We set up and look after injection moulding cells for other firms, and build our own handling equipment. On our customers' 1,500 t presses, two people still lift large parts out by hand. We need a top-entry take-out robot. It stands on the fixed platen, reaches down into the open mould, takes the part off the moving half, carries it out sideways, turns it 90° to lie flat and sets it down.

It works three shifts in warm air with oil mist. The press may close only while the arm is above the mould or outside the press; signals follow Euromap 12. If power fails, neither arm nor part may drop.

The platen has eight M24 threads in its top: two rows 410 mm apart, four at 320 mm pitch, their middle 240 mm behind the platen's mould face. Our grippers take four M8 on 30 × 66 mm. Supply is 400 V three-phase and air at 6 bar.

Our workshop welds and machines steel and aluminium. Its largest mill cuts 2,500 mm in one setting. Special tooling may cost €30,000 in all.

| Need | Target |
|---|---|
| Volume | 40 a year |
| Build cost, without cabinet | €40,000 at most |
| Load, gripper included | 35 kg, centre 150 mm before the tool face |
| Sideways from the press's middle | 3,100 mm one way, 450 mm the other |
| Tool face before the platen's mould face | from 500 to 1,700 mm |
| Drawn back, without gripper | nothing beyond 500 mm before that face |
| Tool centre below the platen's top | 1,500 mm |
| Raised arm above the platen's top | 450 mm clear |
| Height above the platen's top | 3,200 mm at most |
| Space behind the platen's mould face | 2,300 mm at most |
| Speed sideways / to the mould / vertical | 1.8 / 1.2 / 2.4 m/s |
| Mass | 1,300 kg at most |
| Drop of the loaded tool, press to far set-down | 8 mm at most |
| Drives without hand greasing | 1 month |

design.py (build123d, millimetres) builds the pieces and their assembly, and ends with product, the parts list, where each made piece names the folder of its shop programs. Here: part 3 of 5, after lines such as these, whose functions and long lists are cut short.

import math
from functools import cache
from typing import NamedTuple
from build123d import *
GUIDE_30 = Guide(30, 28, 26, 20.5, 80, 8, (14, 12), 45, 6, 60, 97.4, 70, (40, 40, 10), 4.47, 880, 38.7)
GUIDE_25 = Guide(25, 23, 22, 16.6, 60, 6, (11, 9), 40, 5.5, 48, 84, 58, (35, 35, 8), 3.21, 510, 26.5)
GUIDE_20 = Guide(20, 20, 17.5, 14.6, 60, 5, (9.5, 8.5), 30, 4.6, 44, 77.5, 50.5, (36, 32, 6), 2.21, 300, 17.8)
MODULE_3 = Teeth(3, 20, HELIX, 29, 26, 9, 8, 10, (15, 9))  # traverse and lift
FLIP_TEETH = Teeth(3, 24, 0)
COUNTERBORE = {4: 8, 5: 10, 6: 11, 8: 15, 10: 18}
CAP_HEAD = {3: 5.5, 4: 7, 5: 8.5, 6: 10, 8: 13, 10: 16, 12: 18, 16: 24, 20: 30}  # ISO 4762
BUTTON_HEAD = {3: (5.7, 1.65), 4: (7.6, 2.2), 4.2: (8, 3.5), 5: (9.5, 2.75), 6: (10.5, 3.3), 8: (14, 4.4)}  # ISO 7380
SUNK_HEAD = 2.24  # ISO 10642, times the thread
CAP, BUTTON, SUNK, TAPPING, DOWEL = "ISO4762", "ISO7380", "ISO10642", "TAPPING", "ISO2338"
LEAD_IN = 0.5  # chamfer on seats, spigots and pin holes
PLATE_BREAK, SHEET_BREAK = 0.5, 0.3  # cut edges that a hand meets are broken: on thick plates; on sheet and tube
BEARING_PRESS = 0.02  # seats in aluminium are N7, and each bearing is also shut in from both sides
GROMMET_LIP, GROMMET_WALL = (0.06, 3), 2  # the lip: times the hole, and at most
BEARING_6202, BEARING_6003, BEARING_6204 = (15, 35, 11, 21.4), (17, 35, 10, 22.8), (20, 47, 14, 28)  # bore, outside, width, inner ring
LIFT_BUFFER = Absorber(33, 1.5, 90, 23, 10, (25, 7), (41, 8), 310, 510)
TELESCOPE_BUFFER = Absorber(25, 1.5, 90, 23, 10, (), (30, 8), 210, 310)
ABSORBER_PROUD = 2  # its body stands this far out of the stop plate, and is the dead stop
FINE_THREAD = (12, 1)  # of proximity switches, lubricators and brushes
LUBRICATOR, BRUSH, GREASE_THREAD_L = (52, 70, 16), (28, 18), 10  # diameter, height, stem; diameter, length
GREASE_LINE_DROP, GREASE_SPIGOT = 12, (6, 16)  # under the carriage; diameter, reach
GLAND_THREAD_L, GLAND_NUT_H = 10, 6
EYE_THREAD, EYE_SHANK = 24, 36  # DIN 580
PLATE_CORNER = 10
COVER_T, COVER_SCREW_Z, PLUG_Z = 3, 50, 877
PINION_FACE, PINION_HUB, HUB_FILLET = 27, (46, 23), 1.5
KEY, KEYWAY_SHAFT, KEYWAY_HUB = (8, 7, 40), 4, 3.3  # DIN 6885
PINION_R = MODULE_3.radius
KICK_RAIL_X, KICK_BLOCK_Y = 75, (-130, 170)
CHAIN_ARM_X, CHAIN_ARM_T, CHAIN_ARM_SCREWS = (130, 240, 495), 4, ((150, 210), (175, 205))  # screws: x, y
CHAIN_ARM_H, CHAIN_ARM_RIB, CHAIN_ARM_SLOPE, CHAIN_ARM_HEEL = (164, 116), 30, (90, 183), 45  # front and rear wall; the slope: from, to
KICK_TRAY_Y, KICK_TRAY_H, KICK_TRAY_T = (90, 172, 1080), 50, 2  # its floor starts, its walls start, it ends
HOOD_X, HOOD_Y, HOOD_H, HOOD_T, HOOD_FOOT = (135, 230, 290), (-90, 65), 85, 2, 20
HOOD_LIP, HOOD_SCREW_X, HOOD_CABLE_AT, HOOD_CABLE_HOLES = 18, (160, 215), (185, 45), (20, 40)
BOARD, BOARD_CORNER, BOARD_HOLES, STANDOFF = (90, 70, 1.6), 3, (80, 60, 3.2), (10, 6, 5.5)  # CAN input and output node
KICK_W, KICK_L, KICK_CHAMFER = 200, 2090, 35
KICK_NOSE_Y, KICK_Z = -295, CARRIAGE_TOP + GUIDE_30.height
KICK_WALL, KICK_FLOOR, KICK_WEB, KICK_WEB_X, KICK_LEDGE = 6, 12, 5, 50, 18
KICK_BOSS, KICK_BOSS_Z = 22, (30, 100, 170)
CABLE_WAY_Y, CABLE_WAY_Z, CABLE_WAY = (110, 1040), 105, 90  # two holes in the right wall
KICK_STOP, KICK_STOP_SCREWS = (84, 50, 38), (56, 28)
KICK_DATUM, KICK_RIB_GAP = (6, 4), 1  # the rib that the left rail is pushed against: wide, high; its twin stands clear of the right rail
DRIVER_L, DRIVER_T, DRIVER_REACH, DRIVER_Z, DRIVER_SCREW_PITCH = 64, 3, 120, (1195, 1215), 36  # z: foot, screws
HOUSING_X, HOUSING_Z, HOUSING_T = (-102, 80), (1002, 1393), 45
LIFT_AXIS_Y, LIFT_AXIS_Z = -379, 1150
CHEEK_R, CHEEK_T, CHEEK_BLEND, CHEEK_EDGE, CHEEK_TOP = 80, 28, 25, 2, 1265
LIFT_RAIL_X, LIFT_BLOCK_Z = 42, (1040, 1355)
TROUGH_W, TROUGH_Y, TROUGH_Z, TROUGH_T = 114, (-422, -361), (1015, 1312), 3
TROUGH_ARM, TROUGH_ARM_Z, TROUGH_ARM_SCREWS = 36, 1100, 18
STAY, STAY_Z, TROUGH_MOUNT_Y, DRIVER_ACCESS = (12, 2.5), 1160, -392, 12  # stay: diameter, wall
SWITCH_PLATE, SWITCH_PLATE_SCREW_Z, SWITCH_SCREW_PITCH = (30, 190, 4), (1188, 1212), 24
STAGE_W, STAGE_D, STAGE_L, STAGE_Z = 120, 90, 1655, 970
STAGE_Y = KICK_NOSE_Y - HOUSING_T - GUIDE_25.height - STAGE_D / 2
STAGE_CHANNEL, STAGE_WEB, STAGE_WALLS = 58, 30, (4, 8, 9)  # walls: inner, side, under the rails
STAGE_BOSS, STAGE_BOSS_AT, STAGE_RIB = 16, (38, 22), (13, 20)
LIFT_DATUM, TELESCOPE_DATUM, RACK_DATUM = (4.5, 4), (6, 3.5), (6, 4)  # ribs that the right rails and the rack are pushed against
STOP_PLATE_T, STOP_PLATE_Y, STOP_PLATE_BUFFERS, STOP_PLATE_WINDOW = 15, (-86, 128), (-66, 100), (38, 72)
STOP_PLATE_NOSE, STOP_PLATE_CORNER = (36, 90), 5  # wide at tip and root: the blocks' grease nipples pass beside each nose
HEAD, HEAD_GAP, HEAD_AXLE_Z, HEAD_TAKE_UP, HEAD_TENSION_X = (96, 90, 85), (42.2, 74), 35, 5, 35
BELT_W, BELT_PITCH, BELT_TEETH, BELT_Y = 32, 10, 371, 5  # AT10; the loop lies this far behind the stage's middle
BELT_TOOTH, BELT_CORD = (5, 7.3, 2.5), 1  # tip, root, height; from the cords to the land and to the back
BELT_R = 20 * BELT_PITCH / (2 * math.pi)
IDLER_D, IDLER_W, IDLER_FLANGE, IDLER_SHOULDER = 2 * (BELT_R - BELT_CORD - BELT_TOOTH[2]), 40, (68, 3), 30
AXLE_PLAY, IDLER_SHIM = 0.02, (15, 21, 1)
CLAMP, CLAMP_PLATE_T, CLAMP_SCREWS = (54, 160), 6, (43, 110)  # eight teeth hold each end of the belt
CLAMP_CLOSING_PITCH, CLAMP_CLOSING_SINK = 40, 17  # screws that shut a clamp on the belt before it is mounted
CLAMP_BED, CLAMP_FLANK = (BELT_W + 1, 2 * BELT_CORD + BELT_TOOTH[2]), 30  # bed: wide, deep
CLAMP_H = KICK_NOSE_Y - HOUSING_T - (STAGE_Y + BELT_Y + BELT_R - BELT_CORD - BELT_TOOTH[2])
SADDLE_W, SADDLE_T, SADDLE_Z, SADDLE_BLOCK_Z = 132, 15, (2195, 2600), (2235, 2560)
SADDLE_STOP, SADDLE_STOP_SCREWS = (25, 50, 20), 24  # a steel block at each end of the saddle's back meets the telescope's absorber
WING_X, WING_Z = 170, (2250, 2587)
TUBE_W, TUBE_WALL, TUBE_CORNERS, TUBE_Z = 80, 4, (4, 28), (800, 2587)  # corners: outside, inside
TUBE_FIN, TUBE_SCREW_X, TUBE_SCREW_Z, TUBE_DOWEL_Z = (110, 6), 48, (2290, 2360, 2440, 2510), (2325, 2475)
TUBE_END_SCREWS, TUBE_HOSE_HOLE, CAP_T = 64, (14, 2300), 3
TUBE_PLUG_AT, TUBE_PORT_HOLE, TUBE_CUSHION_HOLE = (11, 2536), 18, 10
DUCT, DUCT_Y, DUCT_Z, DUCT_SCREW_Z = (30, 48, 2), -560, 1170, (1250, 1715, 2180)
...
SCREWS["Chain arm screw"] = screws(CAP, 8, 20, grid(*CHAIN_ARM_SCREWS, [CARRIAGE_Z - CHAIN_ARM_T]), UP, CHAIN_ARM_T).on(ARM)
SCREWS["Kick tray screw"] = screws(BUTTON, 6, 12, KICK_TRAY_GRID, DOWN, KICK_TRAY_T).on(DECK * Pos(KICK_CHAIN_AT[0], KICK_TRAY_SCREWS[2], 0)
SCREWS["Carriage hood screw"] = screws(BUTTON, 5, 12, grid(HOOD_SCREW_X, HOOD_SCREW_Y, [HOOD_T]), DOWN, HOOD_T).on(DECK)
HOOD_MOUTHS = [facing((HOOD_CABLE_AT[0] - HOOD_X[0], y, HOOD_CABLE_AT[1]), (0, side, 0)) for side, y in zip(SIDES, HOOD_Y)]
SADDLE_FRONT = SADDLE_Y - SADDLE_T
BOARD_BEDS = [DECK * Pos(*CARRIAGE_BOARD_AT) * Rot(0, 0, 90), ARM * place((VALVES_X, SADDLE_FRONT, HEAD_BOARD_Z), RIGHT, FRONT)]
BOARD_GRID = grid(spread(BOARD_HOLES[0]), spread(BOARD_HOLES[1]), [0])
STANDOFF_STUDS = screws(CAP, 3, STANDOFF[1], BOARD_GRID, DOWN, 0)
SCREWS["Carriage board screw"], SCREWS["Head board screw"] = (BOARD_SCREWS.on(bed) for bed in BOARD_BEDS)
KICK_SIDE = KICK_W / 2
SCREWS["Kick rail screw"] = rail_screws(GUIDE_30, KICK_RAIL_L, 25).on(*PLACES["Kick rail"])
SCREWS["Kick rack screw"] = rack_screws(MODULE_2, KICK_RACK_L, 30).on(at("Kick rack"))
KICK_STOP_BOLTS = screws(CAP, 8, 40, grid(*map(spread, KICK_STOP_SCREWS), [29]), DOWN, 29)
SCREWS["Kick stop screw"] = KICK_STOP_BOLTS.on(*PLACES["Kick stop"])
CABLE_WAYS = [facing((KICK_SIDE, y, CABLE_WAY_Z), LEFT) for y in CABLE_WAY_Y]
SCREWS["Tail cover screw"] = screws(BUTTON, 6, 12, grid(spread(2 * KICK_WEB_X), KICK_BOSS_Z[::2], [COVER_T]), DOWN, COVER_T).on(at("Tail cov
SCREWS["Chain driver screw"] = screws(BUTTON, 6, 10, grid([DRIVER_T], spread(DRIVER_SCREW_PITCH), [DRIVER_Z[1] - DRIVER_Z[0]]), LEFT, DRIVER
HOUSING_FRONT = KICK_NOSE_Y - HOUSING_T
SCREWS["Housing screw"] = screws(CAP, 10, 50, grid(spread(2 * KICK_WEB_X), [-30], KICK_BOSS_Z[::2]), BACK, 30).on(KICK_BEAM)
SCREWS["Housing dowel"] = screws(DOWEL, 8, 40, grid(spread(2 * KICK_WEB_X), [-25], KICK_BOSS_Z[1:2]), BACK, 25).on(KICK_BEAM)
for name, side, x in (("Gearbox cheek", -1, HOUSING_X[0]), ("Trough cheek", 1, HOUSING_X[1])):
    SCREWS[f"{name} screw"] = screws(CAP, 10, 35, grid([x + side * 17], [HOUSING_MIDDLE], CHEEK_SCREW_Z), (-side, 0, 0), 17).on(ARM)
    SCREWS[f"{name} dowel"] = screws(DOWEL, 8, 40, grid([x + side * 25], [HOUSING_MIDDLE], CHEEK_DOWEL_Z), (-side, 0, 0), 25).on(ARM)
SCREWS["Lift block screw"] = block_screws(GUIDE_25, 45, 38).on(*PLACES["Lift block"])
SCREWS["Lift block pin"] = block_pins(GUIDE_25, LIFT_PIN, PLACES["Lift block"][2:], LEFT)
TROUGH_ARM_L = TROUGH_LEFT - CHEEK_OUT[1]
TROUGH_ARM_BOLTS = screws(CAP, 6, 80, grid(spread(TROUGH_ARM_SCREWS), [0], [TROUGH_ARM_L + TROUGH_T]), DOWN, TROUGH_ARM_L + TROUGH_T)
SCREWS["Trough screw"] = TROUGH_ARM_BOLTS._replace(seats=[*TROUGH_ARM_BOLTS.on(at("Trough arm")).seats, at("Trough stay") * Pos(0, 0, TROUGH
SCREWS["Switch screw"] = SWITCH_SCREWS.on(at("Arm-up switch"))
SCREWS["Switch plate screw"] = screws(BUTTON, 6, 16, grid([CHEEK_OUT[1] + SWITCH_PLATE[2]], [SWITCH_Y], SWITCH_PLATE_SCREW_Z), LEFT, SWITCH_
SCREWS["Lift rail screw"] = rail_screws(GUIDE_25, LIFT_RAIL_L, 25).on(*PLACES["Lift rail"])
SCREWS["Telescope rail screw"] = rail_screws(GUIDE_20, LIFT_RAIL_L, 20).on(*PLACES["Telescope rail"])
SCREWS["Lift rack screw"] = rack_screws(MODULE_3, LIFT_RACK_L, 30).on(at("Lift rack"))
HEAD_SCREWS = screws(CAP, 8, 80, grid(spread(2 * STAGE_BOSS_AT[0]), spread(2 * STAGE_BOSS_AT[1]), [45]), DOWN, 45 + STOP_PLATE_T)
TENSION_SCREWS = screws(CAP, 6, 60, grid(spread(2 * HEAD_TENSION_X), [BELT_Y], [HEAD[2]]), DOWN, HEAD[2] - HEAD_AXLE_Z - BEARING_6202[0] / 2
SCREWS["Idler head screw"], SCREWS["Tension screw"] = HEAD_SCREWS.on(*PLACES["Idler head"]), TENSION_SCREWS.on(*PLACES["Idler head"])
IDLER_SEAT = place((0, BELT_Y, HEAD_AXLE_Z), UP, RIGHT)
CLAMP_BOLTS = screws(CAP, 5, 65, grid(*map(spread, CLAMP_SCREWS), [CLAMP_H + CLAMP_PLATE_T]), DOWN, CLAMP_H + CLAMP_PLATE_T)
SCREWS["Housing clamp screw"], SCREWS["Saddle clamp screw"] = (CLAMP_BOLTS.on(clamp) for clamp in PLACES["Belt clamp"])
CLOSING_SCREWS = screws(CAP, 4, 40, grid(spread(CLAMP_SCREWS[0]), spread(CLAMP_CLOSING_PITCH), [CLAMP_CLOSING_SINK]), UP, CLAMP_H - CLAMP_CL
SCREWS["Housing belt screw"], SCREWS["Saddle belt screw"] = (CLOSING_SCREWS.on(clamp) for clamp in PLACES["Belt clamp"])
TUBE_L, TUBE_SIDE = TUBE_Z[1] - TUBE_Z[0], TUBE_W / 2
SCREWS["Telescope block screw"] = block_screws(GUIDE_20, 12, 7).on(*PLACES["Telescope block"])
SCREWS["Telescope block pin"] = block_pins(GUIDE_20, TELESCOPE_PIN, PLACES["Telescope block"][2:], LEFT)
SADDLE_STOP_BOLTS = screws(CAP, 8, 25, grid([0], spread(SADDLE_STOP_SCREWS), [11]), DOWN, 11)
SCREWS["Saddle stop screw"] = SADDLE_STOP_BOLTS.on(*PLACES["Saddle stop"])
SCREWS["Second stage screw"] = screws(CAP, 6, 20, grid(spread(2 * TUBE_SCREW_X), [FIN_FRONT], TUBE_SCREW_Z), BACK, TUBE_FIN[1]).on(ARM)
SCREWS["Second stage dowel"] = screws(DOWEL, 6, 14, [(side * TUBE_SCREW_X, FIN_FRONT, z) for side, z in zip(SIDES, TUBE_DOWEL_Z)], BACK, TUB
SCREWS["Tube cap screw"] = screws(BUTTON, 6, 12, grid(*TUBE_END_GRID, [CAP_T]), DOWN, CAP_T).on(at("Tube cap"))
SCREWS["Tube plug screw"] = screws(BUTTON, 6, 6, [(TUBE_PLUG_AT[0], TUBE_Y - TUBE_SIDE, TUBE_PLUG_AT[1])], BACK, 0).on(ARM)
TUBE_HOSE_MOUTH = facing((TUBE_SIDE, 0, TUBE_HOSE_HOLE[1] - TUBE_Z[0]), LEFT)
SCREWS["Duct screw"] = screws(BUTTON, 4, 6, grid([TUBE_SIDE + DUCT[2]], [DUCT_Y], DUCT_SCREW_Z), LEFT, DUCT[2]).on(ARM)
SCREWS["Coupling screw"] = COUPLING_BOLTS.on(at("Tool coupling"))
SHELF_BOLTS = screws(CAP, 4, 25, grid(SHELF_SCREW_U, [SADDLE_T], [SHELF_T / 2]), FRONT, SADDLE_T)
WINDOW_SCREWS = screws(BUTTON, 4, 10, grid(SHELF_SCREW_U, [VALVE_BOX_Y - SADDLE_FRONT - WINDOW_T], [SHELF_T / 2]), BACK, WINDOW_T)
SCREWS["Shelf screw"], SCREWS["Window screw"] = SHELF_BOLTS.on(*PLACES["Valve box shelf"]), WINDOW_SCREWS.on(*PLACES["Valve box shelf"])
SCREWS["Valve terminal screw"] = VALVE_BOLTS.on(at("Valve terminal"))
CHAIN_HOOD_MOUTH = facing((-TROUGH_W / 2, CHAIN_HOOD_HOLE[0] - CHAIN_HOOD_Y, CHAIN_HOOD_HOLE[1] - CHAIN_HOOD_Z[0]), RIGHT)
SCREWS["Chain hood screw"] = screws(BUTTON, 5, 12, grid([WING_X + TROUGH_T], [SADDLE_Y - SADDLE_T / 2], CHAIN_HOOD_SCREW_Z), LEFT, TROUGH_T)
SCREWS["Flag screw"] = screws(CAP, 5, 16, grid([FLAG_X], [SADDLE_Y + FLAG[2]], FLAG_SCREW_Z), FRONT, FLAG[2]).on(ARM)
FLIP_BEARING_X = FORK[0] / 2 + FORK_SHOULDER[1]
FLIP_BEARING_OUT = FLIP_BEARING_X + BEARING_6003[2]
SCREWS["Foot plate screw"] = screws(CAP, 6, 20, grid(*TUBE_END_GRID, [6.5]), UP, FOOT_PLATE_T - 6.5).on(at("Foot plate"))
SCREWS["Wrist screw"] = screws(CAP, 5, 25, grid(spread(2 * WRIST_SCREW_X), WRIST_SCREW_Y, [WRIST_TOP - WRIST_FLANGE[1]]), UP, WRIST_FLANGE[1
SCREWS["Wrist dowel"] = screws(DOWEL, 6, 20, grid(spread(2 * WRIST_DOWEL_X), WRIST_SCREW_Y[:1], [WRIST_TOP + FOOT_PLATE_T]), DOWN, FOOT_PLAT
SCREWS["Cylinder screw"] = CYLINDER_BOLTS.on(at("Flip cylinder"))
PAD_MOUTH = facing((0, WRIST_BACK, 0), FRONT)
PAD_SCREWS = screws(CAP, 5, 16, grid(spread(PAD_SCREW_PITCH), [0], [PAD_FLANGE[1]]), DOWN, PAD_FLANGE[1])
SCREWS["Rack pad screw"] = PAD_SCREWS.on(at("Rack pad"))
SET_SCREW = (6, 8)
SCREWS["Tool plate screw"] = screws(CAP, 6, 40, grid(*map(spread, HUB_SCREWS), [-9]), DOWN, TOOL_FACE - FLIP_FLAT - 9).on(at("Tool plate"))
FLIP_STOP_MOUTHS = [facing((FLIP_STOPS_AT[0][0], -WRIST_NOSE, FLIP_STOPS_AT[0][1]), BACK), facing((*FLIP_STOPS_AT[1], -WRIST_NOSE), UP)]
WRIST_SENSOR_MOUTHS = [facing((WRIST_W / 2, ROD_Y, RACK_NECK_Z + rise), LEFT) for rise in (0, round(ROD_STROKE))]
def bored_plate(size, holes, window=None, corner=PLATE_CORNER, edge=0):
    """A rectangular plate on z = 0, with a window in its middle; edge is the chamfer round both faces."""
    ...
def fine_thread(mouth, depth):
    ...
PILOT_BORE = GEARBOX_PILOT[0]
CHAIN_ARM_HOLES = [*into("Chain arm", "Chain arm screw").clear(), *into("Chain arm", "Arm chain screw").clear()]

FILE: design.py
def make_chain_arm(holes=CHAIN_ARM_HOLES, edge=SHEET_BREAK):
    """A channel round the chain's end; its rear wall runs on behind the carriage, past all four screws."""
    t, tip, length = CHAIN_ARM_T, CHAIN_ARM_X[0] - CHAIN_ARM_X[1], CHAIN_ARM_X[2] - CHAIN_ARM_X[1]
    width = TRAVERSE_CHAIN.width + 2 * (TRAVERSE_CHAIN.boss + t)
    (front, rear), (foot, crest), rib, heel = CHAIN_ARM_H, CHAIN_ARM_SLOPE, CHAIN_ARM_RIB, length - CHAIN_ARM_HEEL
    with BuildPart() as arm:
        with BuildSketch(Plane.YZ.offset(tip)):
            outline(folded([(0, front), (0, 0), (width, 0), (width, rear)], t, t))
        extrude(amount=length - tip)
        with BuildSketch(Plane.XZ):  # the shape of the walls
            outline([(tip, 0), (heel, 0), (heel, rib, t), (length, rib + CHAIN_ARM_HEEL, t), (length, front, 3 * t), (crest, front, 3 * t), (foot, rib, 3 * t), (tip, rib, t)])
        extrude(amount=-width, mode=Mode.INTERSECT)
        with BuildSketch():  # the front wall ends at the carriage
            outline([(tip, 0), (0, 0), (0, 3 * t, t / 2), (tip, 3 * t)])
        extrude(amount=rib, mode=Mode.SUBTRACT)
        if edge:
            chamfer(cut_edges(arm.part, t), edge)
        drill(holes)
    return arm.part


KICK_TRAY_HOLES = [*into("Kick tray", "Kick tray screw").clear(), *into("Kick tray", "Kick tray chain screw").clear()]


def make_kick_tray(holes=KICK_TRAY_HOLES, edge=SHEET_BREAK):
    t, half = KICK_TRAY_T, KICK_CHAIN.width / 2 + KICK_CHAIN.boss + KICK_TRAY_T
    start, walls, end = KICK_TRAY_Y
    with BuildPart() as tray:
        with BuildSketch(Plane.XZ.offset(start - walls)):
            outline(folded([(-half, KICK_TRAY_H), (-half, 0), (half, 0), (half, KICK_TRAY_H)], t, t))
        extrude(amount=walls - end)
        with BuildSketch():  # the tongue on the carriage
            tongue = half - 3 * t
            outline([(-tongue, 0, 2 * t), (tongue, 0, 2 * t), (tongue, walls - start), (-tongue, walls - start)])
        extrude(amount=t)
        if edge:
            chamfer(cut_edges(tray.part, t), edge)
        drill(holes)
    return tray.part


CARRIAGE_HOOD_HOLES = [
    *into("Carriage hood", "Carriage hood screw").clear(),
    *(Drilling(mouth, d, HOOD_T) for mouth, d in zip(HOOD_MOUTHS, HOOD_CABLE_HOLES)),
]


def make_carriage_hood(holes=CARRIAGE_HOOD_HOLES):
    t, (front, back), top, length = HOOD_T, HOOD_Y, HOOD_X[1] - HOOD_X[0], HOOD_X[2] - HOOD_X[0]
    with BuildPart() as hood:
        with BuildSketch(Plane.YZ):
            outline(folded([(front - HOOD_FOOT, 0), (front, 0), (front, HOOD_H), (back, HOOD_H), (back, 0), (back + HOOD_FOOT, 0)], t, t))
        extrude(amount=length)
        with BuildSketch(Plane.XZ):  # its walls slope away past the carriage's edge
            outline([(0, 0), (top, 0), (top, 3 * t), (length, 3 * t), (length, HOOD_LIP), (top + 2 * t, HOOD_H - 2 * t), (top, HOOD_H - 2 * t), (top, HOOD_H + t), (0, HOOD_H + t)])
        extrude(amount=back - front, both=True, mode=Mode.INTERSECT)
        with BuildSketch(Plane.XZ.offset(-(front + back) / 2)):  # the flap between them
            outline(folded([(top - t, HOOD_H), (top + 2 * t, HOOD_H), (length, HOOD_LIP)], t, t))
        extrude(amount=(back - front) / 2 - t - 1, both=True)
        with BuildSketch(Plane.XZ.offset(-(front + back) / 2)):  # and the flap that shuts the other end
            outline(folded([(-t - 1, t), (-t - 1, HOOD_H), (t, HOOD_H)], t, t))
        extrude(amount=(back - front) / 2 - t - 1, both=True)
        drill(holes)
    return hood.part


# ================================================================ Kick beam and lift housing
def kick_outline(ledge):
    """The kick beam's outside; the rack lies on the ledge."""
    side, shoulder = KICK_SIDE, KICK_W - KICK_CHAMFER
    left = [(-side, KICK_FLOOR), (-side - ledge, KICK_FLOOR), (-side - ledge, 0)] if ledge else [(-side, 0, 2)]
    return [(side, 0, 2), (side, shoulder, KICK_WALL), (side - KICK_CHAMFER, KICK_W, KICK_WALL), (KICK_CHAMFER - side, KICK_W, KICK_WALL), (-side, shoulder, KICK_WALL), *left]


KICK_DATUM_X = GUIDE_30.rail_w / 2 - KICK_RAIL_X
KICK_BEAM_DOWEL_HOLES = into("Kick beam", "Housing dowel").reamed_blind()
KICK_BEAM_HOLES = [
    *(hole for name in ("Kick rail screw", "Kick rack screw", "Kick stop screw") for hole in into("Kick beam", name).tapped(KICK_FLOOR)),
    *(hole for name in ("Kick cam screw", "Chain driver screw") for hole in into("Kick beam", name).tapped(KICK_WALL)),
    *(hole for name in ("Housing screw", "Tail cover screw") for hole in into("Kick beam", name).tapped()),
    *(Drilling(mouth, CABLE_WAY, KICK_WALL) for mouth in CABLE_WAYS),
]


def make_kick_beam(holes=KICK_BEAM_HOLES + KICK_BEAM_DOWEL_HOLES):
    inside, roof, slant = KICK_SIDE - KICK_WALL, KICK_W - KICK_WALL, KICK_CHAMFER - KICK_WALL / 2
    with BuildPart() as beam:
        with BuildSketch(Plane.XZ):
            outline(kick_outline(KICK_LEDGE))
            outline([(inside, KICK_FLOOR, 2), (inside, roof - slant), (inside - slant, roof), (slant - inside, roof), (-inside, roof - slant), (-inside, KICK_FLOOR, 2)], Mode.SUBTRACT)
            with Locations(*((x, KICK_W / 2) for x in spread(2 * KICK_WEB_X))):
                Rectangle(KICK_WEB, KICK_W)
            with Locations(*((x, z) for x in spread(2 * KICK_WEB_X) for z in KICK_BOSS_Z)):
                Circle(KICK_BOSS / 2)
            with Locations((KICK_DATUM_X, 0), (-KICK_DATUM_X - KICK_RIB_GAP - KICK_DATUM[0], 0)):
                Rectangle(*KICK_DATUM, align=(Align.MIN, Align.MAX))
        extrude(amount=-KICK_L)
        drill(holes)
    return beam.part


TAIL_COVER_HOLES = into("Tail cover", "Tail cover screw").clear()


def make_tail_cover(holes=TAIL_COVER_HOLES):
    with BuildPart() as cover:
        with BuildSketch():
            outline(kick_outline(0))
        extrude(amount=COVER_T)
        drill(holes)
    return cover.part


KICK_STOP_HOLES = KICK_STOP_BOLTS.clear(sunk=KICK_STOP[2] - KICK_STOP_BOLTS.grip)


def make_kick_stop(holes=KICK_STOP_HOLES):
    return bored_plate(KICK_STOP, holes, corner=0)


CHAIN_DRIVER_HOLES = [*into("Chain driver", "Chain driver screw").clear(), *into("Chain driver", "Driver chain screw").clear()]


def make_chain_driver(holes=CHAIN_DRIVER_HOLES):
    """An angle whose shelf carries the chain's end."""
    shelf = KICK_CHAIN_AT[2] + 2 * KICK_CHAIN.radius - KICK_CHAIN.height / 2 - DRIVER_T - DRIVER_Z[0]
    with BuildPart() as driver:
        with BuildSketch(Plane.XZ):
            outline(folded([(DRIVER_T, 0), (DRIVER_T, shelf), (DRIVER_REACH, shelf)], DRIVER_T, DRIVER_T))
        extrude(amount=DRIVER_L / 2, both=True)
        drill(holes)
    return driver.part


HOUSING_DOWEL_HOLES = [
    *into("Housing plate", "Housing dowel").reamed_through(HOUSING_T),
    *(hole for name in ("Gearbox cheek dowel", "Trough cheek dowel") for hole in into("Housing plate", name).reamed_blind()),
]
HOUSING_HOLES = [
    *(hole for name in ("Housing screw", "Lift block screw") for hole in into("Housing plate", name).clear(sunk=HOUSING_T - SCREWS[name].grip)),
    *(hole for name in ("Housing clamp screw", "Gearbox cheek screw", "Trough cheek screw") for hole in into("Housing plate", name).tapped()),
    *into("Housing plate", "Lift block pin").reamed_blind(),
    fine_thread(at("Housing plate").inverse() * at("Lift brush"), HOUSING_T),
]


def make_housing_plate(holes=HOUSING_HOLES + HOUSING_DOWEL_HOLES):
    with BuildPart() as plate:
        with BuildSketch(), Locations((HOUSING_X[0], HOUSING_Z[0] - LIFT_AXIS_Z)):
            RectangleRounded(HOUSING_X[1] - HOUSING_X[0], HOUSING_Z[1] - HOUSING_Z[0], PLATE_BREAK, align=Align.MIN)
        extrude(amount=HOUSING_T)
        drill(holes)
    return plate.part


def cheek(holes):
    """A disc about the lift pinion's axis, on a strip that is screwed to the housing plate."""
    front, back = HOUSING_FRONT - LIFT_AXIS_Y, KICK_NOSE_Y - 1 - LIFT_AXIS_Y
    low, high = HOUSING_Z[0] - LIFT_AXIS_Z, CHEEK_TOP - LIFT_AXIS_Z
    with BuildPart() as plate:
        with BuildSketch() as shape:
            outline([(front, low, PLATE_CORNER), (back, low, CHEEK_EDGE), (back, high, CHEEK_EDGE), (front, high, PLATE_CORNER)])
            Circle(CHEEK_R)
            fillet([corner for corner in shape.vertices() if abs(corner.X - front) < 0.01 and abs(corner.Y) < CHEEK_R], CHEEK_BLEND)
        extrude(amount=CHEEK_T)
        drill(holes)
    return plate.part


def cheek_fixings(name):
    return into(name, f"{name} screw").clear(sunk=CHEEK_T - SCREWS[f"{name} screw"].grip)


CHEEK_DOWEL_HOLES = {name: into(name, f"{name} dowel").reamed_through(CHEEK_T) for name in ("Gearbox cheek", "Trough cheek")}
GEARBOX_CHEEK_HOLES = [*cheek_fixings("Gearbox cheek"), *drillings([(0, 0, 0)], UP, PILOT_BORE, CHEEK_T, "bored"), *into("Gearbox cheek", "Lift gearbox screw").tapped(CHEEK_T)]
TROUGH_CHEEK_HOLES = [*cheek_fixings("Trough cheek"), *into("Trough cheek", "Trough screw").tapped(), *into("Trough cheek", "Switch plate screw").tapped()]


def make_gearbox_cheek(holes=GEARBOX_CHEEK_HOLES + CHEEK_DOWEL_HOLES["Gearbox cheek"]):
    return cheek(holes)


def make_trough_cheek(holes=TROUGH_CHEEK_HOLES + CHEEK_DOWEL_HOLES["Trough cheek"]):
    return cheek(holes)


TROUGH_HOLES = [
    *into("Chain trough", "Trough screw").clear(TROUGH_T),
    *into("Chain trough", "Trough screw").clear(TROUGH_T, TROUGH_T - TROUGH_W, d=DRIVER_ACCESS),
    *into("Chain trough", "Trough chain screw").clear(),
]


def make_chain_trough(holes=TROUGH_HOLES):
    half, front = TROUGH_W / 2, TROUGH_Y[0] - TROUGH_Y[1]
    with BuildPart() as trough:
        with BuildSketch():
            outline(folded([(half, front), (half, 0), (-half, 0), (-half, front)], TROUGH_T, TROUGH_T + 1))
        extrude(amount=TROUGH_Z[1] - TROUGH_Z[0])
        drill(holes)
    return trough.part


TROUGH_ARM_HOLES = TROUGH_ARM_BOLTS.clear(TROUGH_ARM_L, TROUGH_T)


def make_trough_arm(holes=TROUGH_ARM_HOLES):
    return bored_plate((TROUGH_ARM, TROUGH_ARM, TROUGH_ARM_L), holes, corner=0)


def make_trough_stay():
    with BuildPart() as stay:
        with BuildSketch():
            Circle(STAY[0] / 2)
            Circle(STAY[0] / 2 - STAY[1], mode=Mode.SUBTRACT)
        extrude(amount=TROUGH_ARM_L)
    return stay.part


SWITCH_PLATE_HOLES = [*into("Switch plate", "Switch screw").clear(), *into("Switch plate", "Switch plate screw").clear()]


def make_switch_plate(holes=SWITCH_PLATE_HOLES):
    return bored_plate(SWITCH_PLATE, holes, corner=PLATE_CORNER / 2)


# ================================================================ First stage
CLAMP_ACCESS = BELT_R - BELT_CORD - BELT_TOOTH[2] - CLAMP_PLATE_T + STAGE_WEB / 2  # from the clamp's screws to the far side of the web
LIFT_DATUM_X, TELESCOPE_DATUM_X = (LIFT_RAIL_X + guide.rail_w / 2 for guide in (GUIDE_25, GUIDE_20))
LIFT_RACK_BACK = LIFT_AXIS_Y - PINION_R - MODULE_3.rack_back - STAGE_Y
FIRST_STAGE_HOLES = [
    *(hole for name in ("Lift rail screw", "Telescope rail screw") for hole in into("First stage", name).tapped(STAGE_WALLS[2])),
    *into("First stage", "Lift rack screw").tapped(STAGE_RIB[0]),
    *into("First stage", "Lift cam screw").tapped(STAGE_WALLS[1]),
    *(hole for name in ("Idler head screw", "Telescope cam screw") for hole in into("First stage", name).tapped()),
    *(hole for name in ("Housing clamp screw", "Saddle clamp screw") for hole in into("First stage", name).clear(STAGE_WEB, -CLAMP_ACCESS, d=COUNTERBORE[5])),
]


def make_first_stage(holes=FIRST_STAGE_HOLES):
    inner, side, face = STAGE_WALLS
    x0, x1, y1, rib = STAGE_CHANNEL / 2 + inner, STAGE_W / 2 - side, STAGE_D / 2 - face, STAGE_W / 2 - STAGE_RIB[0]
    boss_x, boss_in, boss_out = STAGE_BOSS_AT[0] + STAGE_BOSS / 2, STAGE_BOSS_AT[1] - STAGE_BOSS / 2, STAGE_BOSS_AT[1] + STAGE_BOSS / 2
    half_void = [(x0, boss_in, 1), (boss_x, boss_in, 4), (boss_x, boss_out, 4), (x0, boss_out, 1), (x0, y1, 1), (x1, y1, 1), (x1, STAGE_RIB[1] / 2, 1), (rib, STAGE_RIB[1] / 2, 1)]
    void = half_void + [(x, -y, r) for x, y, r in half_void[::-1]]
    with BuildPart() as stage:
        with BuildSketch():
            RectangleRounded(STAGE_W, STAGE_D, 2)
            for sign in SIDES:
                outline([(sign * x, y, r) for x, y, r in void], Mode.SUBTRACT)
                with Locations((0, BELT_Y + sign * (STAGE_WEB + STAGE_D) / 2)):  # the belt's channel
                    RectangleRounded(STAGE_CHANNEL, STAGE_D, 2, mode=Mode.SUBTRACT)
            with Locations((0, BELT_Y)):
                RectangleRounded(STAGE_CHANNEL, STAGE_WEB - 2 * inner, 1, mode=Mode.SUBTRACT)
            with Locations((LIFT_DATUM_X, STAGE_D / 2)):
                Rectangle(*LIFT_DATUM, align=Align.MIN)
            with Locations((TELESCOPE_DATUM_X, -STAGE_D / 2)):
                Rectangle(*TELESCOPE_DATUM, align=(Align.MIN, Align.MAX))
            with Locations((-STAGE_W / 2, LIFT_RACK_BACK)):
                Rectangle(*RACK_DATUM[::-1], align=Align.MAX)
        extrude(amount=STAGE_L)
        drill(holes)
    return stage.part


STOP_PLATE_HOLES = [
    *HEAD_SCREWS.on(Pos(0, 0, STOP_PLATE_T)).clear(STOP_PLATE_T, HEAD_SCREWS.grip - STOP_PLATE_T),
    *(hole for y, buffer in zip(STOP_PLATE_BUFFERS, (TELESCOPE_BUFFER, LIFT_BUFFER)) for hole in drillings([(0, y, 0)], UP, buffer.thread, STOP_PLATE_T, "tapped", pitch=buffer.pitch)),
]


def make_stop_plate(holes=STOP_PLATE_HOLES):
    x, y, (tip, root), (front, back) = STAGE_W / 2, STAGE_D / 2, (w / 2 for w in STOP_PLATE_NOSE), STOP_PLATE_Y
    right = [(tip, front), (root, -y), (x, -y), (x, y), (root, y), (tip, back)]
    with BuildPart() as plate:
        with BuildSketch():
            outline([(*corner, STOP_PLATE_CORNER) for corner in right + [(-u, v) for u, v in right[::-1]]])
            with Locations((0, BELT_Y)):
                RectangleRounded(*STOP_PLATE_WINDOW, 2, mode=Mode.SUBTRACT)
        extrude(amount=STOP_PLATE_T)
        drill(holes)
    return plate.part


AXLE_SLOT = BEARING_6202[0] + 0.1
IDLER_HEAD_HOLES = [
    *HEAD_SCREWS.clear(HEAD_SCREWS.grip - STOP_PLATE_T, sunk=HEAD[2] - HEAD_SCREWS.grip + STOP_PLATE_T),
    *TENSION_SCREWS.clear(HEAD[2] - HEAD_AXLE_Z - HEAD_TAKE_UP),
]


def make_idler_head(holes=IDLER_HEAD_HOLES):
    with BuildPart() as head:
        with BuildSketch():
            RectangleRounded(*HEAD[:2], 3)
        extrude(amount=HEAD[2])
        Box(HEAD_GAP[0], HEAD[1], HEAD_GAP[1], align=ON_FACE, mode=Mode.SUBTRACT)
        with BuildSketch(Plane.YZ), Locations((BELT_Y, 0)):  # the axle slides in these slots as the belt is tensioned
            SlotCenterToCenter(2 * (HEAD_AXLE_Z + HEAD_TAKE_UP), AXLE_SLOT, rotation=90)
        extrude(amount=HEAD[0], both=True, mode=Mode.SUBTRACT)
        drill(holes)
    return head.part


def make_idler():
    seat, width = BEARING_6202[1] - BEARING_PRESS, BEARING_6202[2]
    end, rim = IDLER_W / 2, IDLER_FLANGE[0] / 2
    half = [(IDLER_D / 2, end - IDLER_FLANGE[1]), (rim, end - IDLER_FLANGE[1] + 1), (rim, end), (seat / 2 + LEAD_IN, end), (seat / 2, end - LEAD_IN), (seat / 2, end - width), (IDLER_SHOULDER / 2, end - width)]
    with BuildPart() as idler:
        turned(half + [(r, -z) for r, z in half[::-1]])
    return idler.part


IDLER_AXLE_HOLES = TENSION_SCREWS.seen_from(IDLER_SEAT).tapped(BEARING_6202[0])


def make_idler_axle(holes=IDLER_AXLE_HOLES):
    with BuildPart() as axle:
        Cylinder((BEARING_6202[0] - AXLE_PLAY) / 2, HEAD[0])
        chamfer(axle.edges().filter_by(GeomType.CIRCLE), 2 * LEAD_IN)
        drill(holes)
    return axle.part

BELT_CLAMP_HOLES = [*CLAMP_BOLTS.clear(CLAMP_H, CLAMP_PLATE_T), *CLOSING_SCREWS.clear(sunk=CLAMP_CLOSING_SINK)]


def make_belt_clamp(holes=BELT_CLAMP_HOLES):
    with BuildPart() as clamp:
        Box(*CLAMP, CLAMP_H, align=ON_FACE)
        with Locations((0, 0, CLAMP_H)):  # the belt's bed
            Box(CLAMP_BED[0], CLAMP[1], CLAMP_BED[1], align=UNDER_FACE, mode=Mode.SUBTRACT)
        drill(holes)
    return clamp.part


CLAMP_PLATE_HOLES = [*CLAMP_BOLTS.on(Pos(0, 0, -CLAMP_H)).clear(CLAMP_PLATE_T), *CLOSING_SCREWS.on(Pos(0, 0, -CLAMP_H)).tapped(CLAMP_PLATE_T)]
CLAMP_GROOVES = spread(BELT_PITCH, CLAMP[1] // BELT_PITCH)


def make_clamp_plate(holes=CLAMP_PLATE_HOLES):
    """Its flanges lie on the clamp at z = 0; the band between them is grooved for the teeth of an AT10 belt."""
    tip, _, height = BELT_TOOTH
    with BuildPart() as plate:
        Box(*CLAMP, CLAMP_PLATE_T, align=ON_FACE)
        Box(BELT_W, CLAMP[1], height, align=UNDER_FACE)
        with BuildSketch(Plane.YZ), Locations(*((y, -height) for y in CLAMP_GROOVES)):
            Trapezoid(tip + 2 * height * math.tan(math.radians(CLAMP_FLANK)), height, 90 - CLAMP_FLANK, align=(Align.CENTER, Align.MIN))
        extrude(amount=BELT_W, both=True, mode=Mode.SUBTRACT)
        drill(holes)
    return plate.part


# ================================================================ Second stage
SADDLE_DOWEL_HOLES = into("Saddle", "Second stage dowel").reamed_blind()
SADDLE_HOLES = [
    *into("Saddle", "Telescope block screw").clear(sunk=SADDLE_T - SCREWS["Telescope block screw"].grip),
    *(hole for name in ("Second stage screw", "Saddle clamp screw", "Saddle stop screw", "Valve terminal screw", "Flag screw") for hole in into("Saddle", name).tapped(SADDLE_T)),
    *STANDOFF_STUDS.on(BOARD_BEDS[1]).seen_from(at("Saddle")).tapped(),
    *into("Saddle", "Telescope block pin").reamed_blind(),
    fine_thread(at("Saddle").inverse() * at("Telescope switch"), SADDLE_T),
    *into("Saddle", "Shelf screw").clear(),
    *into("Saddle", "Chain hood screw").tapped(),
]


def make_saddle(holes=SADDLE_HOLES + SADDLE_DOWEL_HOLES):
    side, top, (low, high) = SADDLE_W / 2, SADDLE_Z[1] - SADDLE_Z[0], (z - SADDLE_Z[0] for z in WING_Z)
    with BuildPart() as saddle:
        with BuildSketch():
            outline([(-side, 0, 3), (side, 0, 3), (side, low, 9), (WING_X, low, 3), (WING_X, high, 3), (side, high, 9), (side, top, 3), (-side, top, 3)])
        extrude(amount=SADDLE_T)
        drill(holes)
    return saddle.part


SADDLE_STOP_HOLES = SADDLE_STOP_BOLTS.clear(sunk=SADDLE_STOP[2] - SADDLE_STOP_BOLTS.grip)


def make_saddle_stop(holes=SADDLE_STOP_HOLES):
    return bored_plate(SADDLE_STOP, holes, corner=0)


SECOND_STAGE_DOWEL_HOLES = into("Second stage", "Second stage dowel").reamed_through(TUBE_FIN[1])
SECOND_STAGE_HOLES = [
    *into("Second stage", "Second stage screw").clear(),
    *(hole for name in ("Duct screw", "Coupling screw") for hole in into("Second stage", name).tapped(TUBE_WALL)),
    *(hole for name in ("Tube cap screw", "Foot plate screw") for hole in into("Second stage", name).tapped()),
    Drilling(TUBE_HOSE_MOUTH, TUBE_HOSE_HOLE[0], TUBE_WALL),
    *into("Second stage", "Tube plug screw").tapped(TUBE_WALL + 1),
    *drillings([(TUBE_SIDE, 0, PORT_Z)], LEFT, TUBE_PORT_HOLE, TUBE_WALL + 1),
    *drillings(grid([0], [TUBE_SIDE], CUSHION_Z), FRONT, TUBE_CUSHION_HOLE, TUBE_WALL),
]


def make_second_stage(holes=SECOND_STAGE_HOLES + SECOND_STAGE_DOWEL_HOLES):
    with BuildPart() as tube:
        with BuildSketch():
            RectangleRounded(TUBE_W, TUBE_W, TUBE_CORNERS[0])
            with Locations((0, TUBE_SIDE)):
                RectangleRounded(*TUBE_FIN, 1, align=(Align.CENTER, Align.MAX))
            RectangleRounded(TUBE_W - 2 * TUBE_WALL, TUBE_W - 2 * TUBE_WALL, TUBE_CORNERS[1], mode=Mode.SUBTRACT)
        extrude(amount=TUBE_L)
        drill(holes)
    return tube.part


TUBE_CAP_HOLES = into("Tube cap", "Tube cap screw").clear()


def make_tube_cap(holes=TUBE_CAP_HOLES):
    return bored_plate((TUBE_W, TUBE_W, CAP_T), holes, corner=TUBE_CORNERS[0])


DUCT_L = VALVE_BOX_Z[0] - DUCT_Z
DUCT_HOLES = [
    *into("Hose duct", "Duct screw").clear(),
    *(hole._replace(mouth=hole.d + 2 * SHEET_BREAK) for hole in into("Hose duct", "Duct screw").clear(DUCT[2], DUCT[2] - DUCT[0], d=COUNTERBORE[5])),
]


def make_hose_duct(holes=DUCT_HOLES):
    w, h, wall = DUCT
    with BuildPart() as duct:
        with BuildSketch():
            RectangleRounded(w, h, 2 * wall)
            RectangleRounded(w - 2 * wall, h - 2 * wall, wall, mode=Mode.SUBTRACT)
        extrude(amount=DUCT_L)
        chamfer(duct.edges().filter_by(Plane.XY), SHEET_BREAK)
        drill(holes)
    return duct.part


SHELF_HOLES = [*SHELF_BOLTS.tapped(), *WINDOW_SCREWS.tapped()]


def make_valve_box_shelf(holes=SHELF_HOLES):
    right, front = VALVE_BOX_X[1] - VALVE_BOX_X[0], VALVE_BOX_Y - SADDLE_FRONT
    fin, duct = TUBE_FIN[0] / 2 + 2 - VALVE_BOX_X[0], TUBE_SIDE + DUCT[0] - DUCT[2] - VALVE_BOX_X[0]
    near, far = (DUCT_Y - SADDLE_FRONT + side * (DUCT[1] / 2 - DUCT[2]) for side in SIDES)
    clear = -TUBE_FIN[1] - 2
    with BuildPart() as shelf:
        with BuildSketch():  # notched over the hose duct and round the second stage's fin
            outline([(right, 0), (fin, 0), (fin, clear), (0, clear), (0, far), (duct, far, 4), (duct, near, 4), (0, near), (0, front, VALVE_BOX_CORNER), (right, front)])
        extrude(amount=SHELF_T)
        drill(holes)
    return shelf.part


WINDOW_HOLES = into("Valve box window", "Window screw").clear()


def make_valve_box_window(holes=WINDOW_HOLES):
    with BuildPart() as window:
        with BuildSketch():
            outline(folded([(VALVE_BOX_X[1] - VALVE_BOX_X[0], 0), (0, 0), (0, DUCT_Y - DUCT[1] / 2 - 2 - VALVE_BOX_Y)], WINDOW_T, VALVE_BOX_CORNER))
        extrude(amount=VALVE_BOX_Z[1] - VALVE_BOX_Z[0] + 2 * WINDOW_LAP)
        drill(holes)
    return window.part


CHAIN_HOOD_HOLES = [
    *into("Chain hood", "Chain hood screw").clear(),
    *into("Chain hood", "Hood chain screw").clear(),
    *into("Chain hood", "Anchor screw").clear(TROUGH_T, ANCHOR[0]),
    Drilling(CHAIN_HOOD_MOUTH, CHAIN_HOOD_HOLE[2], TROUGH_T),
]


def make_chain_hood(holes=CHAIN_HOOD_HOLES, edge=SHEET_BREAK):
    half, flat = TROUGH_W / 2, TROUGH_W / 2 - 2 * TROUGH_T - 2
    with BuildPart() as hood:  # open at the top, where the chain's loop rises out of it
        with BuildSketch():
            outline(folded([(-half, CHAIN_HOOD_SIDES[0]), (-half, 0), (half, 0), (half, CHAIN_HOOD_SIDES[1])], TROUGH_T, TROUGH_T + 1))
        extrude(amount=CHAIN_HOOD_Z[1] - CHAIN_HOOD_Z[0])
        with BuildSketch(Plane.XZ):
            outline([(-flat, 0), (half, 0), (half, CHAIN_HOOD_SLOPE[0]), (flat, CHAIN_HOOD_SLOPE[0])])
        extrude(amount=-CHAIN_HOOD_SIDES[0], mode=Mode.SUBTRACT)
        with BuildSketch(Plane.YZ):  # the long wall rises to the valve box's floor
            outline([(3 * TROUGH_T, 0), (CHAIN_HOOD_SIDES[0], 0), (CHAIN_HOOD_SIDES[0], CHAIN_HOOD_SLOPE[1])])
        extrude(amount=-half, mode=Mode.SUBTRACT)
        if edge:
            chamfer(cut_edges(hood.part, TROUGH_T), edge)
        drill(holes)
    return hood.part


ANCHOR_HOLES = into("Chain anchor", "Anchor screw").clear(ANCHOR[0])


def make_chain_anchor(holes=ANCHOR_HOLES):
    return bored_plate(ANCHOR[::-1], holes, corner=0)


FLAG_HOLES = into("Height flag", "Flag screw").clear()


def make_height_flag(holes=FLAG_HOLES):
    return bored_plate(FLAG, holes, corner=0)


# ================================================================ Wrist
FOOT_PLATE_DOWEL_HOLES = into("Foot plate", "Wrist dowel").reamed_through(FOOT_PLATE_T)
FOOT_PLATE_HOLES = [
    *drillings([(0, 0, FOOT_PLATE_T)], DOWN, CYLINDER_PILOT[0], FOOT_PLATE_T, "bored"),
    *(hole for name in ("Foot plate screw", "Cylinder screw") for hole in into("Foot plate", name).clear(sunk=FOOT_PLATE_T - SCREWS[name].grip)),
    *into("Foot plate", "Wrist screw").tapped(FOOT_PLATE_T),
]


def make_foot_plate(holes=FOOT_PLATE_HOLES + FOOT_PLATE_DOWEL_HOLES):
    with BuildPart() as plate:
        with BuildSketch(), Locations((0, -ROD_Y - WRIST_NOSE)):
            Rectangle(WRIST_FLANGE[0], WRIST_NOSE + WRIST_BACK, align=(Align.CENTER, Align.MIN))
        extrude(amount=FOOT_PLATE_T)
        drill(holes)
    return plate.part


WRIST_DOWEL_HOLES = into("Wrist body", "Wrist dowel").reamed_blind()
WRIST_HOLES = [
    *drillings([(0, ROD_Y, WRIST_TOP)], DOWN, RACK_BORE, WRIST_TOP + WRIST_NOSE, mouth=RACK_BORE + 4 * LEAD_IN),
    *(hole for side in SIDES for hole in drillings([(side * WRIST_W / 2, 0, 0)], (-side, 0, 0), BEARING_6003[1] - BEARING_PRESS, WRIST_W / 2 - FLIP_BEARING_X, "bored", blind=True)),
    *into("Wrist body", "Wrist screw").clear(),
    *(Drilling(mouth, 8, WRIST_W / 2 - RACK_BORE / 2 + 1, "tapped", pitch=1) for mouth in WRIST_SENSOR_MOUTHS),
]
WRIST_JIG_HOLES = [
    *(Drilling(mouth, FLIP_STOP[0], FLIP_STOP[2] + 2, "tapped", True, FLIP_STOP[1]) for mouth in FLIP_STOP_MOUTHS),
    Drilling(PAD_MOUTH, PAD_D, math.ceil(PAD_L) + 3, "reamed", mouth=PAD_D + 2 * LEAD_IN),
    *PAD_SCREWS.on(PAD_MOUTH).tapped(),
]


def wrist_blank():
    with BuildPart() as blank:
        with BuildSketch(Plane.YZ):
            outline([(-WRIST_NOSE, -WRIST_NOSE, WRIST_NOSE), (WRIST_BACK, -WRIST_NOSE, PLATE_CORNER), (WRIST_BACK, WRIST_TOP), (-WRIST_NOSE, WRIST_TOP)])
            Circle(FORK_SHOULDER[0] / 2, mode=Mode.SUBTRACT)
        extrude(amount=WRIST_W / 2, both=True)
        with Locations((0, -WRIST_NOSE, WRIST_TOP)):
            Box(WRIST_FLANGE[0], WRIST_NOSE + WRIST_BACK, WRIST_FLANGE[1], align=(Align.CENTER, Align.MIN, Align.MAX))
    return blank.part


def make_wrist_body(holes=WRIST_HOLES + WRIST_JIG_HOLES + WRIST_DOWEL_HOLES):
    slot, behind, above, corner = FORK
    with BuildPart() as body:
        add(wrist_blank())
        with BuildSketch(Plane.XZ.offset(-behind)):  # the fork
            outline([(-slot / 2, -WRIST_NOSE), (slot / 2, -WRIST_NOSE), (slot / 2, above, corner), (-slot / 2, above, corner)])
        extrude(amount=behind + WRIST_NOSE, mode=Mode.SUBTRACT)
        drill(holes)
    return body.part


RACK_HOLES = [Drilling(Pos(0, 0, RACK_TOP), ROD_THREAD[0], ROD_THREAD[2] + 2, "tapped", True, ROD_THREAD[1])]
RACK_GAP_Z = row((2.5 - RACK_GAPS) * FLIP_TEETH.pitch, FLIP_TEETH.pitch, RACK_GAPS)
RACK_FLAT = RACK_PITCH_LINE + FLIP_TEETH.module


def make_flip_rack(holes=RACK_HOLES):
    r, neck, (neck_low, neck_high) = RACK_D / 2, RACK_NECK[0] / 2, (RACK_NECK_Z + z for z in spread(RACK_NECK[1]))
    (wide, narrow), floor = rack_gap(FLIP_TEETH), 1.25 * FLIP_TEETH.module - RACK_PITCH_LINE
    with BuildPart() as rack:
        turned([(0, -RACK_BELOW), (r - 1, -RACK_BELOW), (r, 1 - RACK_BELOW), (r, neck_low), (neck, neck_low), (neck, neck_high), (r, neck_high), (r, RACK_TOP - 1), (r - 1, RACK_TOP), (0, RACK_TOP)])
        with BuildSketch(Plane.YZ):  # flats for the teeth and for the pad
            for flat, skin in ((-RACK_FLAT, -r), (RACK_BACK_FLAT, r)):
                outline([(skin, -RACK_BELOW), (flat, -RACK_BELOW), (flat, neck_low), (skin, neck_low)])
            for z in RACK_GAP_Z:
                outline([(-RACK_FLAT, z - wide), (floor, z - narrow), (floor, z + narrow), (-RACK_FLAT, z + wide)])
        extrude(amount=r, both=True, mode=Mode.SUBTRACT)
        drill(holes)
    return rack.part


PAD_HOLES = PAD_SCREWS.clear()


def make_rack_pad(holes=PAD_HOLES):
    r, (flange, t) = (PAD_D - AXLE_PLAY) / 2, PAD_FLANGE
    with BuildPart() as pad:
        turned([(0, -PAD_L), (r - LEAD_IN, -PAD_L), (r, LEAD_IN - PAD_L), (r, 0), (flange / 2, 0), (flange / 2, t), (0, t)])
        drill(holes)
    return pad.part


FLIP_PINION_HOLES = [
    *into("Flip pinion", "Tool plate screw").tapped(),
    *drillings([(0, -FLIP_FLAT, 0)], BACK, SET_SCREW[0], FLIP_FLAT - BEARING_6003[0] / 2 + 1, "tapped"),
]


def make_flip_pinion(holes=FLIP_PINION_HOLES):
    with BuildPart() as pinion:
        with BuildSketch():
            gear_outline(FLIP_TEETH)
            with Locations((0, -FLIP_FLAT)):  # the seat of the tool plate
                Rectangle(3 * FLIP_TEETH.radius, FLIP_TEETH.radius, align=(Align.CENTER, Align.MAX), mode=Mode.SUBTRACT)
        extrude(amount=FLIP_PINION_W / 2, both=True)
        bore, end = BEARING_6003[0] / 2, FLIP_PINION_W / 2
        turned([(0, -end), (bore + LEAD_IN, -end), (bore, LEAD_IN - end), (bore, end - LEAD_IN), (bore + LEAD_IN, end), (0, end)], Mode.SUBTRACT)
        drill(holes)
    return pinion.part


AXLE_END = FLIP_BEARING_OUT + 3.5


def make_flip_axle():
    r, head, groove, top = (BEARING_6003[0] - AXLE_PLAY) / 2, AXLE_HEAD[0] / 2, CIRCLIP[0] / 2, FLIP_BEARING_OUT + AXLE_HEAD[1]
    with BuildPart() as axle:
        turned([(0, -AXLE_END), (r - LEAD_IN, -AXLE_END), (r, LEAD_IN - AXLE_END), (r, -FLIP_BEARING_OUT - CIRCLIP[2]), (groove, -FLIP_BEARING_OUT - CIRCLIP[2]), (groove, -FLIP_BEARING_OUT),
                (r, -FLIP_BEARING_OUT), (r, FLIP_BEARING_OUT), (head, FLIP_BEARING_OUT), (head, top - LEAD_IN), (head - LEAD_IN, top), (0, top)])
        with Locations((0, AXLE_FLAT[1] - BEARING_6003[0] / 2, 0)):  # for the set screw
            Box(2 * r, r, AXLE_FLAT[0], align=(Align.CENTER, Align.MAX, Align.CENTER), mode=Mode.SUBTRACT)
    return axle.part


TOOL_PLATE_HOLES = [
    *into("Tool plate", "Tool plate screw").clear(sunk=TOOL_FACE - FLIP_FLAT - SCREWS["Tool plate screw"].grip),
    *drillings(grid(*map(spread, TOOL_HOLES), [0]), DOWN, 8, TOOL_PLATE[2], "tapped"),
    *drillings([(side * TOOL_PINS[0], side * TOOL_PINS[1], 0) for side in SIDES], DOWN, 6, TOOL_PLATE[2], "reamed"),
]


def make_tool_plate(holes=TOOL_PLATE_HOLES):
    w, length, t = TOOL_PLATE
    with BuildPart() as plate:
        with BuildSketch():
            RectangleRounded(w, length, TOOL_CORNER)
        extrude(amount=-t)
        Box(FLIP_PINION_W, HUB_H, TOOL_FACE - FLIP_FLAT, align=UNDER_FACE)
        with BuildSketch():  # a cross of keyways clocks the gripper
            Rectangle(TOOL_GROOVE[0], length)
            Rectangle(w, TOOL_GROOVE[0])
        extrude(amount=-TOOL_GROOVE[1], mode=Mode.SUBTRACT)
        drill(holes)
    return plate.part


def make_node_board():
    return bored_plate(BOARD, drillings(BOARD_GRID, UP, BOARD_HOLES[2], BOARD[2]), corner=BOARD_CORNER)


# ================================================================ Bought parts
def hexagon(across_flats, z, height, mode=Mode.ADD):
    """Extrudes a hexagon into the open part."""
    with BuildSketch(Plane.XY.offset(z)) as section:
        RegularPolygon(across_flats / 2, 6, major_radius=False)
    extrude(section.sketch, height, mode=mode)


def make_ring(bore, outside, height):
    with BuildPart() as ring:
        with BuildSketch():
            Circle(outside / 2)
            Circle(bore / 2, mode=Mode.SUBTRACT)
        extrude(amount=height)
    return ring.part


def make_bearing_ring(bearing, outer=False):
    """The inner ring of a sealed ball bearing, or its outer ring with the balls and seals."""
    bore, outside, width, inner = bearing
    return make_ring(inner + 0.1, outside, width) if outer else make_ring(bore, inner, width)


@cache
def make_screw(standard, d, length):
    r, tip = d / 2, d / 10
    shank = [(0, -length), (r - tip, -length), (r, tip - length)]
    with BuildPart() as screw:
        if standard == CAP:
            turned([*shank, (r, 0), (CAP_HEAD[d] / 2, 0), (CAP_HEAD[d] / 2, d - tip), (CAP_HEAD[d] / 2 - tip, d), (0, d)])
            hexagon(round(0.8 * d), d, -r, Mode.SUBTRACT)
        elif standard == SUNK:
            turned([*shank, (r, r - SUNK_HEAD * r), (SUNK_HEAD * r, 0), (0, 0)])
            hexagon(0.65 * d, 0, -r, Mode.SUBTRACT)
        elif standard == DOWEL:
            turned([(0, 0), (r - tip, 0), (r, tip), (r, length - tip), (r - tip, length), (0, length)])
        else:
            head, h = BUTTON_HEAD[d][0] / 2, BUTTON_HEAD[d][1]
            turned([*shank, (r, 0), (head, 0), (head, 0.15 * h), (0.85 * head, 0.6 * h), (0.45 * head, h), (0, h)])
            hexagon(0.6 * d, h, -0.6 * h, Mode.SUBTRACT)
    return screw.part


def make_set_screw(d, length):
    with BuildPart() as screw:
        turned([(0, -length), (0.4 * d, -length), (d / 2, d / 10 - length), (d / 2, 0), (0, 0)])
        hexagon(d / 2, 0, -d / 2, Mode.SUBTRACT)
    return screw.part


def make_nut(d, across_flats, height):
    with BuildPart() as nut:
        hexagon(across_flats, 0, height)
        Cylinder(d / 2, height, align=ON_FACE, mode=Mode.SUBTRACT)
    return nut.part


def make_standoff():
    height, stud, across_flats = STANDOFF
    with BuildPart() as standoff:
        hexagon(across_flats, 0, height)
        Cylinder(1.5, stud, align=UNDER_FACE)
        with Locations((0, 0, height)):
            Cylinder(1.5, stud, align=UNDER_FACE, mode=Mode.SUBTRACT)
    return standoff.part


def make_key():
    with BuildPart() as key:
        with BuildSketch():
            SlotOverall(KEY[2], KEY[0])
        extrude(amount=KEY[1])
    return key.part


def make_circlip():
    with BuildPart() as clip:
        with BuildSketch():
            with Locations((0, -0.5)):
                Circle(CIRCLIP[0] / 2 + 1.9)
            with Locations((-2.6, 10), (2.6, 10)):
                Circle(2.2)
                Circle(0.85, mode=Mode.SUBTRACT)
            Circle(CIRCLIP[0] / 2, mode=Mode.SUBTRACT)
            Rectangle(1.4, CIRCLIP[0], align=(Align.CENTER, Align.MIN), mode=Mode.SUBTRACT)
        extrude(amount=CIRCLIP[1])
    return clip.part


def make_eye_bolt():
    collar, ring, section = (50, 18), 70, 20
    with BuildPart() as bolt:
        turned([(0, -EYE_SHANK), (EYE_THREAD / 2, -EYE_SHANK), (EYE_THREAD / 2, 0), (collar[0] / 2, 0), (collar[0] / 2, 10), (collar[0] / 2 - 8, collar[1]), (0, collar[1])])
        with Locations((0, 0, (ring + section) / 2 + 1)):
            Torus(ring / 2, section / 2, rotation=(90, 0, 0))
    return bolt.part


def make_buffer(d, height, stud, stud_l):
    with BuildPart() as buffer:
        turned([(0, -stud_l), (stud / 2, -stud_l), (stud / 2, 0), (d / 2, 0), (d / 2, height, 2), (0, height)])
    return buffer.part


def make_absorber(absorber):
    """With its lock nut behind the stop plate."""
    with BuildPart() as unit:
        with Locations((0, 0, ABSORBER_PROUD)):
            Cylinder(absorber.thread / 2, absorber.length, align=UNDER_FACE)
            Cylinder(absorber.rod / 2, absorber.stroke, align=ON_FACE)
        chamfer(unit.edges().sort_by(Axis.Z)[0], absorber.pitch)
        if absorber.button:
            with Locations((0, 0, ABSORBER_PROUD + absorber.stroke)):
                Cylinder(absorber.button[0] / 2, absorber.button[1], align=ON_FACE)
        hexagon(absorber.nut[0], -STOP_PLATE_T - absorber.nut[1], absorber.nut[1])
    return unit.part


def make_gland(thread, across_flats, height, cable):
    with BuildPart() as gland:
        turned([(0, -GLAND_THREAD_L), (thread / 2, -GLAND_THREAD_L), (thread / 2, 0), (0.45 * across_flats, 0), (0.45 * across_flats, height, height / 5), (0, height)])
        hexagon(across_flats, 0, height / 6)
        hexagon(across_flats, height / 3, height / 2.5)
        if cable:
            Cylinder(cable / 2, 3 * height, mode=Mode.SUBTRACT)
    return gland.part

def make_grommet(hole, sheet, barb=None):
    r, rim, lip = hole / 2, hole / 2 + min(GROMMET_LIP[0] * hole, GROMMET_LIP[1]), GROMMET_WALL
    inner = r + barb if barb else rim
    with BuildPart() as grommet:
        turned([(r - lip, lip, 1), (rim, lip, 1), (rim, 0), (r, 0), (r, -sheet), (inner, -sheet), (inner, -sheet - lip, 1), (r - lip, -sheet - lip, 1)])
    return grommet.part


def rail_section(guide, play):
    w, waist, h = guide.rail_w / 2 + play, guide.waist / 2 + play, guide.rail_h
    right = [(w, 0), (w, 0.45 * h), (waist, 0.58 * h), (waist, 0.68 * h), (w, 0.8 * h), (w, 0.95 * h + play), (w - 0.05 * h, h + play)]
    return right + [(-y, z) for y, z in right[::-1]]


def make_rail(guide, length):
    with BuildPart() as rail:
        with BuildSketch(Plane.YZ):
            outline(rail_section(guide, 0))
        extrude(amount=length / 2, both=True)
        drill(drillings(grid(rail_stations(guide, length), [0], [guide.rail_h]), DOWN, guide.screw + 1, guide.rail_h, sink=guide.sink))
    return rail.part


def make_block(guide):
    height = guide.height - guide.gap
    with BuildPart() as block:
        with Locations((0, 0, guide.gap)):
            Box(guide.steel_l, guide.block_w, height, align=ON_FACE)
            chamfer(block.edges().filter_by(Axis.X).group_by(Axis.Z)[-1], 1)
            Box(guide.block_l, guide.block_w - 2, height - 2, align=ON_FACE)  # end caps with their wipers
        with Locations(place((guide.block_l / 2, 0, (guide.rail_h + guide.height) / 2 - 1), BACK, RIGHT)):  # the grease nipple
            Cylinder(guide.size / 8, guide.size / 8, align=ON_FACE)
            Cylinder(guide.size / 12, guide.size / 3, align=ON_FACE)
        with BuildSketch(Plane.YZ):
            outline(rail_section(guide, 0.15))
        extrude(amount=guide.block_l, both=True, mode=Mode.SUBTRACT)
        drill(block_threads(guide))
    return block.part


def block_threads(guide):
    return [hole._replace(depth=guide.holes[2]) for hole in block_screws(guide, 0, 0).tapped(1)]


def make_rack(teeth, length):
    """Along x, with its pitch line at y = 0 and its teeth toward -y."""
    (wide, narrow), pitch, w = rack_gap(teeth), teeth.pitch, teeth.rack_w
    slant = w * math.tan(math.radians(teeth.helix))
    flank = [(-wide, -teeth.module), (-narrow, 1.25 * teeth.module), (narrow, 1.25 * teeth.module), (wide, -teeth.module)]
    toothed = [(x + u - slant / 2, y) for x in row(-2 * pitch, pitch, round(length / pitch) + 5) for u, y in flank]
    with BuildPart() as rack:
        with BuildSketch(Plane.XY.offset(-w / 2)):
            outline([*toothed, (toothed[-1][0], teeth.rack_back), (toothed[0][0], teeth.rack_back)])
        extrude(amount=math.hypot(slant, w), dir=Vector(slant, 0, w).normalized())
        Box(length, 4 * w, 2 * w, align=(Align.MIN, Align.CENTER, Align.CENTER), mode=Mode.INTERSECT)
        drill([hole._replace(sink=teeth.sink) for hole in rack_screws(teeth, length, 0).clear(sunk=teeth.sink[1], d=teeth.bore)])
    return rack.part


AXLE_INLET = place((0, 0, -GREASE_LINE_DROP), RIGHT, BACK)
ELBOW_OUTLET = place((0, 0, GREASE_LINE_DROP), BACK, RIGHT)
GREASE_BORE = 3


def make_greasing_axle():
    """Hollow, from the spigot for its hose to a cross hole inside the wheel."""
    top, low = PINION_FACE / 2 - FOAM_WHEEL_DROP, -PINION_FACE / 2 - FOAM_WHEEL_DROP
    with BuildPart() as axle:
        turned([(0, 14), (4, 14), (4, 0), (6, 0), (6, low), (9, low), (9, low - 3), (0, low - 3)])
        hexagon(17, 0, top)
        with Locations(AXLE_INLET):
            Cylinder(GREASE_SPIGOT[0] / 2, GREASE_SPIGOT[1], align=ON_FACE)
            Cylinder(GREASE_BORE / 2, GREASE_SPIGOT[1], align=ON_FACE, mode=Mode.SUBTRACT)
        with Locations((0, 0, -FOAM_WHEEL_DROP)):
            Cylinder(GREASE_BORE / 2, PINION_FACE, rotation=(0, 90, 0), mode=Mode.SUBTRACT)
        with Locations((0, 0, -FOAM_WHEEL_DROP - GREASE_BORE)):
            Cylinder(GREASE_BORE * 0.7, FOAM_WHEEL_DROP - GREASE_LINE_DROP + 2 * GREASE_BORE, align=ON_FACE, mode=Mode.SUBTRACT)
    return axle.part


def make_lubricator():
    (d, height, stem), r = LUBRICATOR, FINE_THREAD[0] / 2
    with BuildPart() as lubricator:
        turned([(GREASE_BORE / 2, -stem), (r, -stem), (r, 8), (d / 2, 18, 4), (d / 2, height, 4), (0, height), (0, 8), (GREASE_BORE / 2, 8)])
        hexagon(19, 0, 8)
    return lubricator.part
